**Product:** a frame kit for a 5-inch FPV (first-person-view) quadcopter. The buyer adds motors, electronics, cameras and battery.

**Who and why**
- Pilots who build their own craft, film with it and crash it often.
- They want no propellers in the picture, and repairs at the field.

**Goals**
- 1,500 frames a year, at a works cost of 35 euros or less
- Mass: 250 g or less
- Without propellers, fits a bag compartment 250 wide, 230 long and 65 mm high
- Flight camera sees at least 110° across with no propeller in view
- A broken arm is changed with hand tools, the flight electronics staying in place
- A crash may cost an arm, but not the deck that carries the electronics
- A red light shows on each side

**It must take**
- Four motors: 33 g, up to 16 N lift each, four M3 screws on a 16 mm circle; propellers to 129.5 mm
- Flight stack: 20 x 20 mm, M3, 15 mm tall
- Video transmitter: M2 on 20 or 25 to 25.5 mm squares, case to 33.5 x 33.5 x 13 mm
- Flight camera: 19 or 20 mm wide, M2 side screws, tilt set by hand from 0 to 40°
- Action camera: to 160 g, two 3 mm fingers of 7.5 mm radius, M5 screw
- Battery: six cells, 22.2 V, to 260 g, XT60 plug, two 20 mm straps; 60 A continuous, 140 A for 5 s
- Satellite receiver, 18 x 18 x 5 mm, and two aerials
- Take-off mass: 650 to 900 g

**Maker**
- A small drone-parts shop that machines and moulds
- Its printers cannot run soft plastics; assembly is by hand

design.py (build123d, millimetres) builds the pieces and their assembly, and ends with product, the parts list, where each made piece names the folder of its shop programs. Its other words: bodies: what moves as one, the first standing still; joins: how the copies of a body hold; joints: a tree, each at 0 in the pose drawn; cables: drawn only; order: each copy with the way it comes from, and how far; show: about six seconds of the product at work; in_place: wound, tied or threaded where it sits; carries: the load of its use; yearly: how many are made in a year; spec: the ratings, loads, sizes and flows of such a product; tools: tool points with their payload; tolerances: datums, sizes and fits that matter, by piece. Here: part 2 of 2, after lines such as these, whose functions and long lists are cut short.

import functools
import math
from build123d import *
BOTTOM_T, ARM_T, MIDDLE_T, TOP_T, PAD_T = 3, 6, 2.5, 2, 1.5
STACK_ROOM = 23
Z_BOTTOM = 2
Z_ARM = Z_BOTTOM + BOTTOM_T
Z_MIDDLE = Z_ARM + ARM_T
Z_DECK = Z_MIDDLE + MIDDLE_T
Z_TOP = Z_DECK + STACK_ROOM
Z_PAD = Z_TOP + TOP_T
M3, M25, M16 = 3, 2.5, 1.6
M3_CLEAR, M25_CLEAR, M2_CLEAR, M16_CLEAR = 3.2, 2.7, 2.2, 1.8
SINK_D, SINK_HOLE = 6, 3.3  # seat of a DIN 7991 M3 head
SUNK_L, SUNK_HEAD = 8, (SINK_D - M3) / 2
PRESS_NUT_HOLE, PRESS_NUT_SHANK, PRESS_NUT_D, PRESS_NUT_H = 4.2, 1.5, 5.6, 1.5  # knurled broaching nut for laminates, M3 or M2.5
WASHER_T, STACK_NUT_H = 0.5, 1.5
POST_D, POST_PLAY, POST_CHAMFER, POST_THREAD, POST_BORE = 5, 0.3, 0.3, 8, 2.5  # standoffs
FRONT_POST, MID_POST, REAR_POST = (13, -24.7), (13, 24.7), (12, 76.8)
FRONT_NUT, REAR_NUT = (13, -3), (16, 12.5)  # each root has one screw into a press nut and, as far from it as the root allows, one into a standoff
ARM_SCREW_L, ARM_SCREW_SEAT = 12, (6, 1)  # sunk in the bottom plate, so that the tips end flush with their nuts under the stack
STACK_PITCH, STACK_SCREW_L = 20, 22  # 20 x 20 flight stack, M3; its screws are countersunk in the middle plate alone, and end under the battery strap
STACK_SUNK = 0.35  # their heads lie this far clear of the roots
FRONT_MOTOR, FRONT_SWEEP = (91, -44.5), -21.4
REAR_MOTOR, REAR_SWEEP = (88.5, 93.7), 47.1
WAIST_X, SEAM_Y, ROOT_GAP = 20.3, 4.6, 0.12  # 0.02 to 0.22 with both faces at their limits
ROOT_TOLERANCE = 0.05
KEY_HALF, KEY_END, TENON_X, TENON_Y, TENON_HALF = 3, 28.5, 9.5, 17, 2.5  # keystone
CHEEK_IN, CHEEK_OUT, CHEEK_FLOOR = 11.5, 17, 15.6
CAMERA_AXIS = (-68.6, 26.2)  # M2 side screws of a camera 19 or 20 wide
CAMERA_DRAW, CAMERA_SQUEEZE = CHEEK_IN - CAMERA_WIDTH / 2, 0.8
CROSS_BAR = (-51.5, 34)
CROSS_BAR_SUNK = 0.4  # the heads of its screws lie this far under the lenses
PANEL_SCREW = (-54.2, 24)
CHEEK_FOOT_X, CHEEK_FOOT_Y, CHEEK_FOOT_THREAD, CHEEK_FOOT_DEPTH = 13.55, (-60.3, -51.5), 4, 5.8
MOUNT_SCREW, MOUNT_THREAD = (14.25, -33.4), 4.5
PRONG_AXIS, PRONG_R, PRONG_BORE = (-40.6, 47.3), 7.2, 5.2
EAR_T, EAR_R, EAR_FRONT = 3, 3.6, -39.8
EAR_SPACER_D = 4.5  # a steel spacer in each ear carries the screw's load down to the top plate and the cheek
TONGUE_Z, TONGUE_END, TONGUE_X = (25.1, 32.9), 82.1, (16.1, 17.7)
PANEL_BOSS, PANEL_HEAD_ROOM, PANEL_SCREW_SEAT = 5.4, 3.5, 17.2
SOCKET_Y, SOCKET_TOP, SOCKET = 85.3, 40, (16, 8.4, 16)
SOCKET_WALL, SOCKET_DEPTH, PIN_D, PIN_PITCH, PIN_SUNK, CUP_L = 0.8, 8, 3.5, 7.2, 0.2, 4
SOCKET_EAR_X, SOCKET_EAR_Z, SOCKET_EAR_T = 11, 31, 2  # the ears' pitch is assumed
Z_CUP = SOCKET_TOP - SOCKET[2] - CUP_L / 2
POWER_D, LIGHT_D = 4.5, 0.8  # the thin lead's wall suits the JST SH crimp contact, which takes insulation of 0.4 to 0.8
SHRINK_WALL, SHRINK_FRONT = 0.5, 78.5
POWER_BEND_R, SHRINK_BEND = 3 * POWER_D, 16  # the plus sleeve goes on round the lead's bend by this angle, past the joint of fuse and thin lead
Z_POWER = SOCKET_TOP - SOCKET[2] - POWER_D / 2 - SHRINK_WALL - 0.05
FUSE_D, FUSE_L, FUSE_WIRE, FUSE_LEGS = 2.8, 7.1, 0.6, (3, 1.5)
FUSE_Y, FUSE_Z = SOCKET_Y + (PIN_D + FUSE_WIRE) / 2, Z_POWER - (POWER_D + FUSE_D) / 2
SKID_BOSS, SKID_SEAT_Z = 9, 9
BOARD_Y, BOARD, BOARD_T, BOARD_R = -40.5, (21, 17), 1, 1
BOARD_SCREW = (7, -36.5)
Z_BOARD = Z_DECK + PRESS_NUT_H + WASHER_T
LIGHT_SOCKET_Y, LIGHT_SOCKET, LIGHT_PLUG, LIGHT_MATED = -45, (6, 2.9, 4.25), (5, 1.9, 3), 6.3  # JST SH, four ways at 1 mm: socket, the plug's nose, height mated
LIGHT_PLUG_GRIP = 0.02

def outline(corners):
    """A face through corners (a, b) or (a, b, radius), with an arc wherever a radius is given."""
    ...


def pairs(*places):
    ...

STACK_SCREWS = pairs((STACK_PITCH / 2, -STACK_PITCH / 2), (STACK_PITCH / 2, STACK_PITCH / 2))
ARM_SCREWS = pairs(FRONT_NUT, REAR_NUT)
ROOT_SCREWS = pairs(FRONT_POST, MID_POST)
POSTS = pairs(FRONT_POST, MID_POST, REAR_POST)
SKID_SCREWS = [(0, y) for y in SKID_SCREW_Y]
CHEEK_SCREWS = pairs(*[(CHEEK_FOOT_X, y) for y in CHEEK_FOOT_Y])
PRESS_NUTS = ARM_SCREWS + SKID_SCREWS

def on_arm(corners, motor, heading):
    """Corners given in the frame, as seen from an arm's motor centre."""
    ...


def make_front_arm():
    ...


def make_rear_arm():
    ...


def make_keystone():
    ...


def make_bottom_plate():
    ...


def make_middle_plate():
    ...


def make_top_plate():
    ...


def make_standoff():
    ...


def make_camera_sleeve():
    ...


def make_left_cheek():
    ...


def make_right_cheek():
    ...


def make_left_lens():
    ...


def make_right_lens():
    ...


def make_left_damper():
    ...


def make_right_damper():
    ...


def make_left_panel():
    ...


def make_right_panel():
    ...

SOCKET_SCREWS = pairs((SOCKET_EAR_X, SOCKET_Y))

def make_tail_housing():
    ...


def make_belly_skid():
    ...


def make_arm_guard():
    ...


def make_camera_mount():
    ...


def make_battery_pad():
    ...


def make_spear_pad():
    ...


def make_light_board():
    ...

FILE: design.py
# ---------------------------------------------------------------- bought parts

def make_battery_socket():
    width, depth, height = SOCKET
    with BuildPart() as part:
        with BuildSketch():
            RectangleRounded(width, depth, 0.8)
        extrude(amount=-height)
        with BuildSketch(Plane.XY.offset(SOCKET_EAR_Z - SOCKET_TOP)):
            SlotCenterToCenter(2 * SOCKET_EAR_X, 5.6)
            with Locations(pairs((SOCKET_EAR_X, 0))):
                Circle(1.2, mode=Mode.SUBTRACT)
        extrude(amount=-SOCKET_EAR_T)
        with BuildSketch() as mouth:
            Rectangle(width - 2 * SOCKET_WALL, depth - 2 * SOCKET_WALL)
            chamfer(mouth.vertices().group_by(Axis.X)[0], 1.8)
        extrude(amount=-SOCKET_DEPTH, mode=Mode.SUBTRACT)
        with Locations(pairs((PIN_PITCH / 2, 0))):
            Hole(PIN_D / 2 - 0.02)
    return part.part


def make_socket_pin():
    with BuildPart() as part:
        with BuildSketch(Plane.XY.offset(-PIN_SUNK)):
            Circle(PIN_D / 2)
        extrude(amount=PIN_SUNK - SOCKET[2] - CUP_L)
        fillet(part.edges().sort_by(Axis.Z)[-1], 0.9)
        with Locations((0, 0, -2.5)):
            Box(0.4, PIN_D, 5, mode=Mode.SUBTRACT)
    return part.part


def make_fuse():
    with BuildPart() as part:
        with BuildLine() as leg:
            FilletPolyline((0, 0, Z_CUP + 1 - FUSE_Z), (0, 0, 0), (0, -FUSE_L - sum(FUSE_LEGS), 0), radius=1)
        with BuildSketch(Plane(leg.line @ 0, z_dir=leg.line % 0)):
            Circle(FUSE_WIRE / 2)
        sweep()
        with BuildSketch(Plane.XZ.offset(FUSE_LEGS[0])):
            Circle(FUSE_D / 2)
        extrude(amount=FUSE_L)
    return part.part


def make_cup_sleeve(thin):
    """Heat-shrink over a cup, the power lead and what lies under that, of diameter thin; its back is pinched shut."""
    def section(wall):
        with BuildSketch(mode=Mode.PRIVATE) as both:
            Circle(POWER_D / 2 + wall)
            with Locations((0, -(POWER_D + thin) / 2)):
                Circle(thin / 2 + wall)
            make_hull()
        return both.sketch

    front, length = Plane.XZ.offset(SOCKET_Y - SHRINK_FRONT), FUSE_Y + FUSE_WIRE / 2 - SHRINK_FRONT
    with BuildPart() as part:
        extrude(front * section(SHRINK_WALL), amount=length + SHRINK_WALL, dir=(0, 1, 0))
        extrude(front * section(0), amount=length, dir=(0, 1, 0), mode=Mode.SUBTRACT)
        Cylinder(PIN_D / 2, POWER_D, align=(Align.CENTER, Align.CENTER, Align.MIN), mode=Mode.SUBTRACT)
    return part.part


def make_plus_sleeve():
    with BuildPart() as part:
        add(make_cup_sleeve(FUSE_D))
        revolve(part.faces().sort_by(Axis.Y)[0], Axis((0, SHRINK_FRONT - SOCKET_Y, POWER_BEND_R), (-1, 0, 0)), SHRINK_BEND)
    return part.part


def make_minus_sleeve():
    return make_cup_sleeve(LIGHT_D)


def plug_nose(grip=0):
    """The section that plug and socket share; one bevelled corner keys it."""
    x, y = LIGHT_PLUG[0] / 2 + grip, LIGHT_PLUG[1] / 2 + grip
    return outline([(-x, -y), (x, -y), (x, y - 0.6), (x - 0.6, y), (-x, y)])


def make_light_socket():
    with BuildPart() as part:
        Box(*LIGHT_SOCKET, align=(Align.CENTER, Align.CENTER, Align.MIN))
        with BuildSketch(Plane.XY.offset(LIGHT_SOCKET[2])):
            add(plug_nose())
        extrude(amount=-LIGHT_PLUG[2], mode=Mode.SUBTRACT)
    return part.part


def make_light_plug():
    with BuildPart() as part:
        with BuildSketch(Plane.XY.offset(LIGHT_SOCKET[2])):
            add(plug_nose(LIGHT_PLUG_GRIP))
        extrude(amount=-LIGHT_PLUG[2])
        with BuildSketch(Plane.XY.offset(LIGHT_SOCKET[2])):
            Rectangle(LIGHT_SOCKET[0] + 1, LIGHT_SOCKET[1] - 0.1)
        extrude(amount=LIGHT_MATED - LIGHT_SOCKET[2])
    return part.part


def screw(d, length, head, key, key_depth, cross=False):
    """A screw from the (r, z) of its head, with a hexagon socket or a cross recess."""
    top = head[-1][1]
    with BuildPart() as part:
        with BuildSketch(Plane.XZ):
            add(outline([(0, -length), (0.4 * d, -length), (d / 2, 0.1 * d - length), *head, (0, top)]))
        revolve(axis=Axis.Z)
        with BuildSketch(Plane.XY.offset(top)):
            if cross:
                with PolarLocations(0, 2, angular_range=180):
                    Rectangle(key, key / 4)
            else:
                RegularPolygon(key / 2, 6, major_radius=False)
        extrude(amount=-key_depth, mode=Mode.SUBTRACT)
    return part.part


def make_button_m3(length):
    return screw(M3, length, [(1.5, 0), (2.85, 0), (2.85, 0.4), (2.3, 1.3, 1.5), (1.25, 1.65)], 2, 1.1)


def make_button_m25(length):
    return screw(M25, length, [(1.25, 0), (2.35, 0), (2.35, 0.3), (1.9, 1.1, 1.2), (1, 1.4)], 1.5, 0.9)


def make_countersunk_screw(length):
    return screw(M3, length, [(M3 / 2, -SUNK_HEAD), (SINK_D / 2 - 0.1, -0.1), (SINK_D / 2 - 0.1, 0)], 2, 1.2)


def make_panel_screw():
    return screw(M16, 5, [(0.8, 0), (1.6, 0), (1.6, 0.6), (1, 1.3)], 1.7, 0.8, cross=True)


def make_socket_screw():
    return screw(2.2, 6.5, [(1.1, 0), (2.1, 0), (2.1, 1), (1.4, 1.8)], 2.2, 1, cross=True)


def make_press_nut(d):
    with BuildPart() as part:
        with BuildSketch(Plane.XZ):
            add(outline([(d / 2, -PRESS_NUT_SHANK), (PRESS_NUT_HOLE / 2, -PRESS_NUT_SHANK), (PRESS_NUT_HOLE / 2, 0), (PRESS_NUT_D / 2, 0),
                         (PRESS_NUT_D / 2, PRESS_NUT_H), (d / 2, PRESS_NUT_H)]))
        revolve(axis=Axis.Z)
    return part.part


def make_stack_nut():
    with BuildPart() as part:
        with BuildSketch():
            RegularPolygon(5.5 / 2, 6, major_radius=False)
            Circle(M3 / 2, mode=Mode.SUBTRACT)
        extrude(amount=STACK_NUT_H)
    return part.part


def make_washer(bore, outside, thickness=WASHER_T):
    with BuildPart() as part:
        with BuildSketch():
            Circle(outside / 2)
            Circle(bore / 2, mode=Mode.SUBTRACT)
        extrude(amount=thickness)
    return part.part


# ---------------------------------------------------------------- assembly

def at_motor(motor, heading, side):
    return Location((side * motor[0], motor[1], Z_ARM), (0, 0, heading if side > 0 else 180 - heading))


def from_above(places, z):
    return [Location((x, y, z)) for x, y in places]


def from_below(places, z):
    return [Location((x, y, z), (180, 0, 0)) for x, y in places]


def from_sides(x, y, z):
    return [Location((side * x, y, z), (0, side * 90, 0)) for side in (1, -1)]


TURNED_OVER = Location((0, 0, ARM_T), (180, 0, 0))
MOTORS = [(FRONT_MOTOR, FRONT_SWEEP), (REAR_MOTOR, REAR_SWEEP)]

if __name__ == "__main__":
    front_arm, rear_arm, guard, standoff = make_front_arm(), make_rear_arm(), make_arm_guard(), make_standoff()
    sunk_screw, short_screw, arm_screw, post_screw = make_countersunk_screw(SUNK_L), make_button_m3(6), make_button_m3(ARM_SCREW_L), make_button_m3(16)
    stack_screw, stack_nut, mount_screw, mount_washer = make_countersunk_screw(STACK_SCREW_L), make_stack_nut(), make_button_m3(10), make_washer(3.2, 7)
    small_screw, board_washer, press_nut, board_nut = make_button_m25(6), make_washer(2.7, 6), make_press_nut(M3), make_press_nut(M25)
    panel_screw, socket_screw, socket_pin, rear_screw = make_panel_screw(), make_socket_screw(), make_socket_pin(), make_button_m3(8)
    board_screw, camera_sleeve, mount_spacer = make_button_m25(4), make_camera_sleeve(), make_washer(M3_CLEAR, EAR_SPACER_D, EAR_T)
    assembly = Compound(children=[
        Location((0, 0, Z_MIDDLE)) * make_middle_plate(),  # Middle plate-1
        Location((0, 0, Z_BOTTOM)) * make_bottom_plate(),  # Bottom plate-1
        Location((0, 0, Z_TOP)) * make_top_plate(),  # Top plate-1
        Location((0, 0, Z_ARM)) * make_keystone(),  # Keystone-1
        at_motor(*MOTORS[0], 1) * front_arm,  # Front arm-1
        at_motor(*MOTORS[0], -1) * TURNED_OVER * front_arm,  # Front arm-2
        at_motor(*MOTORS[1], 1) * rear_arm,  # Rear arm-1
        at_motor(*MOTORS[1], -1) * TURNED_OVER * rear_arm,  # Rear arm-2
        *[at_motor(*motor, side) * guard for motor in MOTORS for side in (1, -1)],  # Arm guard
        *[place * standoff for place in from_above(POSTS, Z_DECK)],  # Standoff
        Location((-CHEEK_IN, *CROSS_BAR), (0, 90, 0)) * standoff,  # Standoff-7
        Location() * make_left_cheek(),  # Left cheek-1
        Location() * make_right_cheek(),  # Right cheek-1
        Location() * make_left_lens(),  # Left lens-1
        Location() * make_right_lens(),  # Right lens-1
        Location() * make_left_damper(),  # Left damper-1
        Location() * make_right_damper(),  # Right damper-1
        Location() * make_left_panel(),  # Left panel-1
        Location() * make_right_panel(),  # Right panel-1
        Location() * make_tail_housing(),  # Tail housing-1
        Location() * make_belly_skid(),  # Belly skid-1
        Location() * make_camera_mount(),  # Camera mount-1
        Location((0, 0, Z_PAD)) * make_battery_pad(),  # Battery pad-1
        Location((0, 0, Z_PAD)) * make_spear_pad(),  # Spear pad-1
        Location((0, BOARD_Y, Z_BOARD)) * make_light_board(),  # Light board-1
        Location((0, SOCKET_Y, SOCKET_TOP)) * make_battery_socket(),  # Battery socket-1
        *[place * socket_pin for place in from_above(pairs((PIN_PITCH / 2, SOCKET_Y)), SOCKET_TOP)],  # Socket pin
        *[place * socket_screw for place in from_below(SOCKET_SCREWS, SOCKET_EAR_Z - SOCKET_EAR_T)],  # Socket screw
        *[place * press_nut for place in from_above(PRESS_NUTS, Z_DECK)],  # Press nut
        *[place * board_nut for place in from_above(pairs(BOARD_SCREW), Z_DECK)],  # Board nut
        *[place * board_washer for place in from_above(pairs(BOARD_SCREW), Z_DECK + PRESS_NUT_H)],  # Board washer
        *[place * board_screw for place in from_above(pairs(BOARD_SCREW), Z_BOARD + BOARD_T)],  # Board screw
        *[place * arm_screw for place in from_below(ARM_SCREWS, Z_BOTTOM + ARM_SCREW_SEAT[1])],  # Arm screw
        *[place * post_screw for place in from_below(ROOT_SCREWS, Z_BOTTOM)],  # Root screw
        *[place * stack_screw for place in from_below(STACK_SCREWS, Z_MIDDLE + STACK_SUNK)],  # Stack screw
        *[place * stack_nut for place in from_above(STACK_SCREWS, Z_DECK)],  # Stack nut
        *[place * rear_screw for place in from_below(pairs(REAR_POST), Z_MIDDLE)],  # Tail screw
        *[place * short_screw for place in from_below(SKID_SCREWS, SKID_SEAT_Z)],  # Skid screw
        *[place * small_screw for place in from_below(CHEEK_SCREWS, Z_MIDDLE)],  # Cheek screw
        *[place * sunk_screw for place in from_above(POSTS, Z_PAD) + from_sides(CHEEK_FLOOR - CROSS_BAR_SUNK, *CROSS_BAR)],  # Countersunk screw
        *[place * mount_spacer for place in from_above(pairs(MOUNT_SCREW), Z_PAD)],  # Mount spacer
        *[place * mount_washer for place in from_above(pairs(MOUNT_SCREW), Z_PAD + EAR_T)],  # Mount washer
        *[place * mount_screw for place in from_above(pairs(MOUNT_SCREW), Z_PAD + EAR_T + WASHER_T)],  # Mount screw
        *[place * panel_screw for place in from_sides(PANEL_SCREW_SEAT, *PANEL_SCREW)],  # Panel screw
        *[place * camera_sleeve for place in from_sides(CHEEK_IN + CAMERA_SQUEEZE, *CAMERA_AXIS)],  # Camera sleeve
        Location((PIN_PITCH / 2, FUSE_Y, FUSE_Z)) * make_fuse(),  # Fuse-1
        Location((PIN_PITCH / 2, SOCKET_Y, Z_POWER)) * make_plus_sleeve(),  # Plus sleeve-1
        Location((-PIN_PITCH / 2, SOCKET_Y, Z_POWER)) * make_minus_sleeve(),  # Minus sleeve-1
        Location((0, LIGHT_SOCKET_Y, Z_BOARD + BOARD_T)) * make_light_socket(),  # Light socket-1
        Location((0, LIGHT_SOCKET_Y, Z_BOARD + BOARD_T)) * make_light_plug(),  # Light plug-1
    ])


def made(name, material, finish, **more):
    return {name: {"folder": name.lower().replace(" ", "_"), "material": material, "finish": finish, **more}}


def tapped(d, pitch, *runs):
    return [{"male": False, "d": d, "pitch": pitch, "from": list(a), "to": list(b)} for a, b in runs]


def broaching_nut(d, pitch):
    """Its knurl, 4.7 across, cuts into the laminate; the shank is drawn at the hole's size"""
    return {"bought": f"knurled broaching nut M{d:g} for laminates, hole 4.2", "material": "free-cutting steel 11SMnPb30", "finish": "blackened steel", "grams": 0.3,
            "threads": tapped(d, pitch, [(0, 0, -PRESS_NUT_SHANK), (0, 0, PRESS_NUT_H)])}


def countersunk(length, grams):
    return {"bought": f"DIN 7991 countersunk socket screw M3 x {length}", "material": "bolt steel 23MnB4", "finish": "blackened steel", "grams": grams,
            "threads": [{"male": True, "d": M3, "pitch": 0.5, "from": [0, 0, -SUNK_HEAD], "to": [0, 0, -length]}]}


def cheek_threads(side):
    x, y = side * MOUNT_SCREW[0], MOUNT_SCREW[1]
    return (tapped(M3, 0.5, [(x, y, Z_TOP), (x, y, Z_TOP - MOUNT_THREAD)]) + tapped(M16, 0.35, [(side * CHEEK_FLOOR, *PANEL_SCREW), (side * CHEEK_IN, *PANEL_SCREW)])
            + tapped(M25, 0.45, *[[(side * CHEEK_FOOT_X, y, Z_DECK), (side * CHEEK_FOOT_X, y, Z_DECK + CHEEK_FOOT_THREAD)] for y in CHEEK_FOOT_Y]))


def close_fit(seat, faces):
    """Tolerances of a root or the keystone, from the (x, y) of a point on its underside and on each face that fits; the first two faces are the datums."""
    points = [[x, y, ARM_T / 2] for x, y in faces]
    return {"datums": [[*seat, 0], *points[:2]], "features": [{"at": point, "place": ROOT_TOLERANCE} for point in points[2:]]}


def tenon_faces(way, gap=0):
    """A point on a tenon's inner side, outer side and tip; with the gap, on the same faces of its mortise."""
    middle, half = (KEY_HALF + TENON_X) / 2, TENON_HALF + gap
    return [(middle, way * (TENON_Y - half)), (middle, way * (TENON_Y + half)), (TENON_X + gap, way * TENON_Y)]


def root_fit(way, motor):
    y = way * (TENON_Y - 2 * TENON_HALF)
    seat, *faces = on_arm([(TENON_X, y), (KEY_HALF + ROOT_GAP, y), *tenon_faces(way, ROOT_GAP), (TENON_X, SEAM_Y + way * ROOT_GAP / 2)], *motor)
    return close_fit(seat, faces)


def keystone_fit():
    tenons = tenon_faces(-1) + tenon_faces(1)
    return close_fit((0, TENON_Y), [(KEY_HALF, 0), *tenons, (-KEY_HALF, 0), *[(-x, y) for x, y in tenons]])


def copies(name, *numbers):
    return [f"{name}-{n}" for n in numbers]


def put(names, way, travel):
    return {"put": names, "from": way, "travel": travel}


def each_side(name, travel, first=1):
    return [put([f"{name}-{first}"], LEFT, travel), put([f"{name}-{first + 1}"], RIGHT, travel)]


def swung_in(name, side):
    """A panel's lip is hooked behind the tail's wall, and its nose is then swung in against the cheek."""
    return {"put": [name], "turn": {"at": [side * TONGUE_X[1], TONGUE_END, Z_DECK], "axis": UP, "angle": side * 6}, "path": [[0, -3, 0], [side * 20, 0, 0]]}


def power_lead(side):
    """From a cup, over the transmitter and down into the stack bay."""
    sin, cos = math.sin(math.radians(SHRINK_BEND)), math.cos(math.radians(SHRINK_BEND))
    way = [([PIN_PITCH / 2, SOCKET_Y - PIN_D / 2, Z_POWER], FORWARD), ([PIN_PITCH / 2, SHRINK_FRONT, Z_POWER], FORWARD),
           ([PIN_PITCH / 2, SHRINK_FRONT - POWER_BEND_R * sin, Z_POWER + POWER_BEND_R * (1 - cos)], [0, -cos, sin]),
           ([3, 57, LEAD_Z], FORWARD), ([2.6, 33, LEAD_Z], FORWARD), ([2.6, 20, 22], [0, -0.3, -1])]
    return [["frame", [side * x, y, z], heading] for (x, y, z), heading in way]


def light_lead(side, y, z):
    """From a cup's sleeve, beside the power lead over the transmitter, under the stack, and in a slack loop down into the plug."""
    way = [([PIN_PITCH / 2, y, z], FORWARD), ([PIN_PITCH / 2, 75, z], FORWARD), ([7, 68, 24], UP), ([6, 61, LEAD_Z - 1], FORWARD), ([6, 31, LEAD_Z - 1], FORWARD),
           ([6, 25, 22], DOWN), ([5, 19, Z_DECK + 1], FORWARD), ([5, -20, Z_DECK + 1], FORWARD), ([3, -29, 24], UP), ([1.5, -35, 30], FORWARD),
           ([1.5, LIGHT_SOCKET_Y, Z_BOARD + BOARD_T + LIGHT_MATED], DOWN)]
    return [["frame", [side * x, y, z], heading] for (x, y, z), heading in way]


UP, DOWN, LEFT, RIGHT, FORWARD = [0, 0, 1], [0, 0, -1], [1, 0, 0], [-1, 0, 0], [0, -1, 0]
CARBON = ("phenolic laminate", "#2e2e31 plastic")
SHELL = ("PC-ABS", "#222327 plastic")
CAGE = ("aluminium 6061-T6", "#555a63 anodised")
XT60 = "XT60 panel plug with screw ears, 60 A"

# The kit has no drives: the four rotors and the action camera's hinge turn only once the buyer fits them to their seats.
# An arm is changed alone, from below: its two screws come out, and it slides sideways off the keystone; the stack stays as it is.
ARMS = [("front left", "Front arm-1", 1, MOTORS[0], FRONT_NUT, FRONT_POST), ("front right", "Front arm-2", -1, MOTORS[0], FRONT_NUT, FRONT_POST),
        ("rear left", "Rear arm-1", 1, MOTORS[1], REAR_NUT, MID_POST), ("rear right", "Rear arm-2", -1, MOTORS[1], REAR_NUT, MID_POST)]
SCREW_OUT, ARM_OUT = 360 * 16 / 0.5, 32
CAMERA_TILT = 40  # degrees up
MOTOR_THRUST = 16  # newtons, of a 2207 motor on six cells
bodies, joints, guard_steps, thrusts = {"frame": ["Middle plate-1"]}, [], [], []
for n, (name, copy, side, (motor, heading), nut, post) in enumerate(ARMS, 1):
    bodies |= {f"{name} arm": [copy, f"Arm guard-{n}"], f"{name} arm screw": [f"Arm screw-{n}"], f"{name} root screw": [f"Root screw-{n}"]}
    for kind, (x, y) in (("arm screw", nut), ("root screw", post)):
        joints.append({"name": f"{name} {kind}", "type": "screw", "on": "frame", "moves": f"{name} {kind}", "at": [side * x, y, Z_BOTTOM], "axis": DOWN,
                       "pitch": 0.5, "range": [0, SCREW_OUT], "comes_out": True, "lifted": True})
    joints.append({"name": f"{name} arm", "type": "slide", "on": "frame", "moves": f"{name} arm", "at": [side * nut[0], nut[1], Z_ARM + ARM_T / 2], "axis": [side, 0, 0],
                   "range": [0, ARM_OUT], "comes_out": True, "lifted": True, "after": {f"{name} arm screw": SCREW_OUT, f"{name} root screw": SCREW_OUT}})
    guard_steps.append(put([f"Arm guard-{n}"], [side * math.cos(math.radians(heading)), math.sin(math.radians(heading)), 0], 25))
    thrusts.append({"on": copy, "newtons": MOTOR_THRUST, "way": UP, "at": [side * motor[0], motor[1], Z_MIDDLE]})
# The flight camera tilts with its two sleeves, against the friction of the squeezed dampers. With no camera between them, each side moves alone
for n, (name, side) in enumerate((("Left", 1), ("Right", -1)), 1):
    clamp, pivot, axis = f"{name.lower()} camera clamp", f"{name.lower()} camera pivot", {"at": [side * CHEEK_IN, *CAMERA_AXIS], "axis": [-side, 0, 0]}
    bodies |= {clamp: [f"{name} damper-1"], pivot: [f"Camera sleeve-{n}"]}
    joints.append({"name": clamp, "type": "slide", "on": "frame", "moves": clamp, **axis, "range": [0, CAMERA_DRAW], "holds_by": [f"{name} cheek-1", f"{name} damper-1"]})
    joints.append({"name": pivot, "type": "hinge", "on": clamp, "moves": pivot, **axis, "holds_by": [f"{name} damper-1", f"Camera sleeve-{n}"]})
LEAD_Z = 31.5  # the leads pass between the transmitter and the battery strap
SHRINK = {"bought": "adhesive-lined heat-shrink tube 9/3, 14 long", "material": "LDPE", "grams": 0.15, "flexible": True}

product = {
    "name": "5-inch FPV quadcopter frame",
    "yearly": 1500,
    "pieces": {
        **made("Front arm", *CARBON), **made("Rear arm", *CARBON), **made("Keystone", *CARBON),
        **made("Bottom plate", *CARBON), **made("Middle plate", *CARBON), **made("Top plate", *CARBON),
        **made("Standoff", "aluminium 6061-T6", "#a01820 anodised", threads=tapped(M3, 0.5, [(0, 0, 0), (0, 0, POST_THREAD)], [(0, 0, STACK_ROOM), (0, 0, STACK_ROOM - POST_THREAD)])),
        **made("Camera sleeve", "aluminium 6061-T6", "#a01820 anodised"),
        **made("Left cheek", *CAGE, threads=cheek_threads(1)), **made("Right cheek", *CAGE, threads=cheek_threads(-1)),
        **made("Left lens", "silicone", "#d8232c plastic"), **made("Right lens", "silicone", "#d8232c plastic"),  # translucent
        **made("Left damper", "silicone", "#d42a12 plastic"), **made("Right damper", "silicone", "#d42a12 plastic"),
        **made("Left panel", *SHELL), **made("Right panel", *SHELL), **made("Tail housing", *SHELL), **made("Belly skid", *SHELL),
        **made("Arm guard", "TPU", "#dcdde2 plastic"),  # translucent
        **made("Camera mount", "TPU", "#1b1b1d plastic"),  # 95 Shore A; moulded, since the shop's printers take no TPU
        **made("Battery pad", "rubber CR", "black rubber"), **made("Spear pad", "rubber CR", "#ec1c44 plastic"),
        **made("Light board", "FR4", "black plastic"),
        "Battery socket": {"bought": XT60, "material": "PA6", "finish": "black plastic", "grams": 1.8},
        "Socket pin": {"bought": XT60, "material": "brass C360", "finish": "nickel", "grams": 1.4},
        "Fuse": {"bought": "axial fuse 0.5 A 125 V, 2.8 x 7.1, sleeved", "material": "copper", "finish": "green plastic", "grams": 0.2},
        "Plus sleeve": {**SHRINK, "finish": "red plastic"},
        "Minus sleeve": {**SHRINK, "finish": "black plastic"},
        "Light socket": {"bought": "JST SH socket BM04B-SRSS-TB, 4 ways, 1 A", "material": "PA6", "finish": "#d9d4c4 plastic", "grams": 0.1},
        "Light plug": {"bought": "JST SH plug SHR-04V-S-B, keyed, with crimp contacts", "material": "PA6", "finish": "white plastic", "grams": 0.05},
        "Socket screw": {"bought": "TAPPING 2.2x6.5"},
        "Press nut": broaching_nut(M3, 0.5),
        "Board nut": broaching_nut(M25, 0.45),
        "Board washer": {"bought": "NYLON M2.5"},
        # Every machine screw comes with a locking patch on its thread, which the standard's name leaves out
        "Board screw": {"bought": "ISO7380 M2.5x4", "finish": "blackened steel"},
        "Arm screw": {"bought": f"ISO7380 M3x{ARM_SCREW_L}", "finish": "blackened steel"},
        "Root screw": {"bought": "ISO7380 M3x16", "finish": "blackened steel"},
        "Stack screw": countersunk(STACK_SCREW_L, 1.1),
        "Stack nut": {"bought": "ISO4035 M3", "finish": "blackened steel"},  # makes the screw a fixed stud; the stack stands on it by its own grommets
        "Tail screw": {"bought": "ISO7380 M3x8", "finish": "blackened steel"},
        "Skid screw": {"bought": "ISO7380 M3x6", "finish": "blackened steel"},
        "Cheek screw": {"bought": "ISO7380 M2.5x6", "finish": "blackened steel"},
        "Countersunk screw": countersunk(SUNK_L, 0.5),
        "Mount spacer": {"bought": "steel round spacer M3 x 3, plain, outside 4.5", "material": "free-cutting steel 11SMnPb30", "finish": "zinc steel", "grams": 0.18},
        "Mount washer": {"bought": "ISO7089 M3", "finish": "zinc steel"},
        "Mount screw": {"bought": "ISO7380 M3x10", "finish": "zinc steel"},
        "Panel screw": {"bought": "ISO7045 M1.6x5", "finish": "blackened steel"},
    },
    "bodies": bodies,
    "joints": joints,
    "joins": [
        *[[nut, "Middle plate-1", "press"] for nut in copies("Press nut", *range(1, len(PRESS_NUTS) + 1)) + copies("Board nut", 1, 2)],
        *[[f"{side} lens-1", f"{side} cheek-1", "snap"] for side in ("Left", "Right")],
        *[[post, "Tail housing-1", "press"] for post in copies("Standoff", 5, 6)], ["Standoff-7", "Camera mount-1", "press"],
        *[[f"Arm guard-{n}", arm[1], "snap"] for n, arm in enumerate(ARMS, 1)],
        ["Battery pad-1", "Top plate-1", "glue"], ["Spear pad-1", "Top plate-1", "glue"], ["Fuse-1", "Socket pin-1", "solder"],
        ["Plus sleeve-1", "Socket pin-1", "press"], ["Minus sleeve-1", "Socket pin-2", "press"],  # shrunk on
        ["Light socket-1", "Light board-1", "solder"], ["Light plug-1", "Light socket-1", "press"],
        *[[pin, "Battery socket-1", "press"] for pin in copies("Socket pin", 1, 2)],  # the plug is bought with its pins moulded in
    ],

    # Supply: the buyer's 6S pack, 22.2 V, through the XT60 socket; unplugging it is the frame's only stop.
    # The kit calls for a flight controller that stops the motors by a switch on the radio, and by itself when the signal is lost.
    # Power lead: 12 AWG silicone pair, 60 A for good and 140 A for 5 s at full throttle (45 K warmer), unfused as on all such craft.
    # It ends free in the stack bay, for the buyer's speed controller. The cups' solder is left out
    # Light lead: 28 AWG pair behind the 0.5 A fuse, 7 mA for the two LEDs. Its keyed plug is reached from the side, with a panel off.
    # The flight camera is fed by the cable of its own transmitter.
    "cables": [
        {"d": POWER_D, "finish": "red rubber", "through": power_lead(1)},
        {"d": POWER_D, "finish": "black rubber", "through": power_lead(-1)},
        {"d": LIGHT_D, "finish": "red rubber", "through": light_lead(1, FUSE_Y - FUSE_L - sum(FUSE_LEGS), FUSE_Z)},
        {"d": LIGHT_D, "finish": "black rubber", "through": light_lead(-1, SOCKET_Y - PIN_D / 2, Z_POWER - (POWER_D + LIGHT_D) / 2)},
    ],
    "order": [
        {"put": ["Bottom plate-1"]},
        put(["Keystone-1"], UP, 10),
        *[put([arm[1]], UP, 10) for arm in ARMS],
        {"group": "deck", "steps": [
            {"put": ["Middle plate-1"]}, put(copies("Stack screw", 1, 2, 3, 4), DOWN, 26), put(copies("Stack nut", 1, 2, 3, 4), UP, 24),
            put(copies("Press nut", *range(1, len(PRESS_NUTS) + 1)) + copies("Board nut", 1, 2), UP, 5)]},
        put(["@deck"], UP, 15),
        put(copies("Arm screw", 1, 2, 3, 4), DOWN, 18),
        put(copies("Standoff", 1, 2, 3, 4), UP, 10),
        put(copies("Root screw", 1, 2, 3, 4), DOWN, 20),
        put(copies("Board washer", 1, 2), UP, 10),
        {"group": "light", "steps": [{"put": ["Light board-1"]}, put(["Light socket-1"], UP, 8)]},
        put(["@light"], UP, 25),
        put(copies("Board screw", 1, 2), UP, 10),
        {"group": "tail", "steps": [
            {"put": ["Tail housing-1"]}, put(copies("Standoff", 5, 6), DOWN, 28),
            {"group": "lead", "steps": [
                {"put": ["Battery socket-1", *copies("Socket pin", 1, 2)]}, put(["Fuse-1"], DOWN, 10), {"put": ["Plus sleeve-1", "Minus sleeve-1"], "in_place": "threaded"}]},
            put(["@lead"], DOWN, 32), put(copies("Socket screw", 1, 2), DOWN, 26)]},
        put(["@tail"], UP, 30),
        put(copies("Tail screw", 1, 2), DOWN, 12),
        put(["Light plug-1"], UP, 20),
        put(["Top plate-1"], UP, 10),
        {"group": "cage", "steps": [
            {"put": ["Camera mount-1"]}, put(copies("Mount spacer", 1, 2), UP, 16), put(["Standoff-7"], LEFT, 26),
            put(["Left cheek-1"], LEFT, 12), put(["Right cheek-1"], RIGHT, 12), *each_side("Countersunk screw", 12, first=7),
            put(["Left damper-1"], LEFT, 10), put(["Right damper-1"], RIGHT, 10), *each_side("Camera sleeve", 8),
            put(["Left lens-1"], LEFT, 8), put(["Right lens-1"], RIGHT, 8)]},
        put(["@cage"], FORWARD, 45),
        put(copies("Cheek screw", 1, 2, 3, 4), DOWN, 12),
        put(copies("Countersunk screw", 1, 2, 3, 4, 5, 6), UP, 12),
        put(copies("Mount washer", 1, 2), UP, 16),
        put(copies("Mount screw", 1, 2), UP, 16),
        put(["Belly skid-1"], DOWN, 15),
        put(copies("Skid screw", 1, 2), DOWN, 18),
        swung_in("Left panel-1", 1), swung_in("Right panel-1", -1), *each_side("Panel screw", 10),
        put(["Battery pad-1", "Spear pad-1"], UP, 20),
        *guard_steps,
    ],
    "show": [
        {"light": True, "seconds": 0.4},
        {"move": {"left camera clamp": CAMERA_DRAW, "right camera clamp": CAMERA_DRAW}, "seconds": 0.4},
        {"move": {"left camera pivot": CAMERA_TILT, "right camera pivot": -CAMERA_TILT}, "seconds": 0.4},
        {"move": {j["name"]: SCREW_OUT for j in joints if j["type"] == "screw"}, "seconds": 1.2},
        {"move": {f"{arm[0]} arm": ARM_OUT for arm in ARMS}, "seconds": 1.5},
        {"move": {f"{arm[0]} arm": 0 for arm in ARMS}, "seconds": 1.5},
        {"move": {j["name"]: 0 for j in joints if j["type"] == "screw"}, "seconds": 1.2},
    ],
    "tools": [{"on": "Camera mount-1", "at": [0, *PRONG_AXIS], "payload_kg": 0.16}, {"on": "Battery pad-1", "at": [0, 20, Z_PAD + PAD_T], "payload_kg": 0.26}],
    "carries": [{"on": ["Battery pad-1"], "newtons": 2.6}, {"on": ["Camera mount-1"], "newtons": 1.6}],
    "tolerances": {"Front arm": root_fit(-1, MOTORS[0]), "Rear arm": root_fit(1, MOTORS[1]), "Keystone": keystone_fit()},
    "spec": {"grams": 217, "volts": 22.2, "loads": thrusts},
}
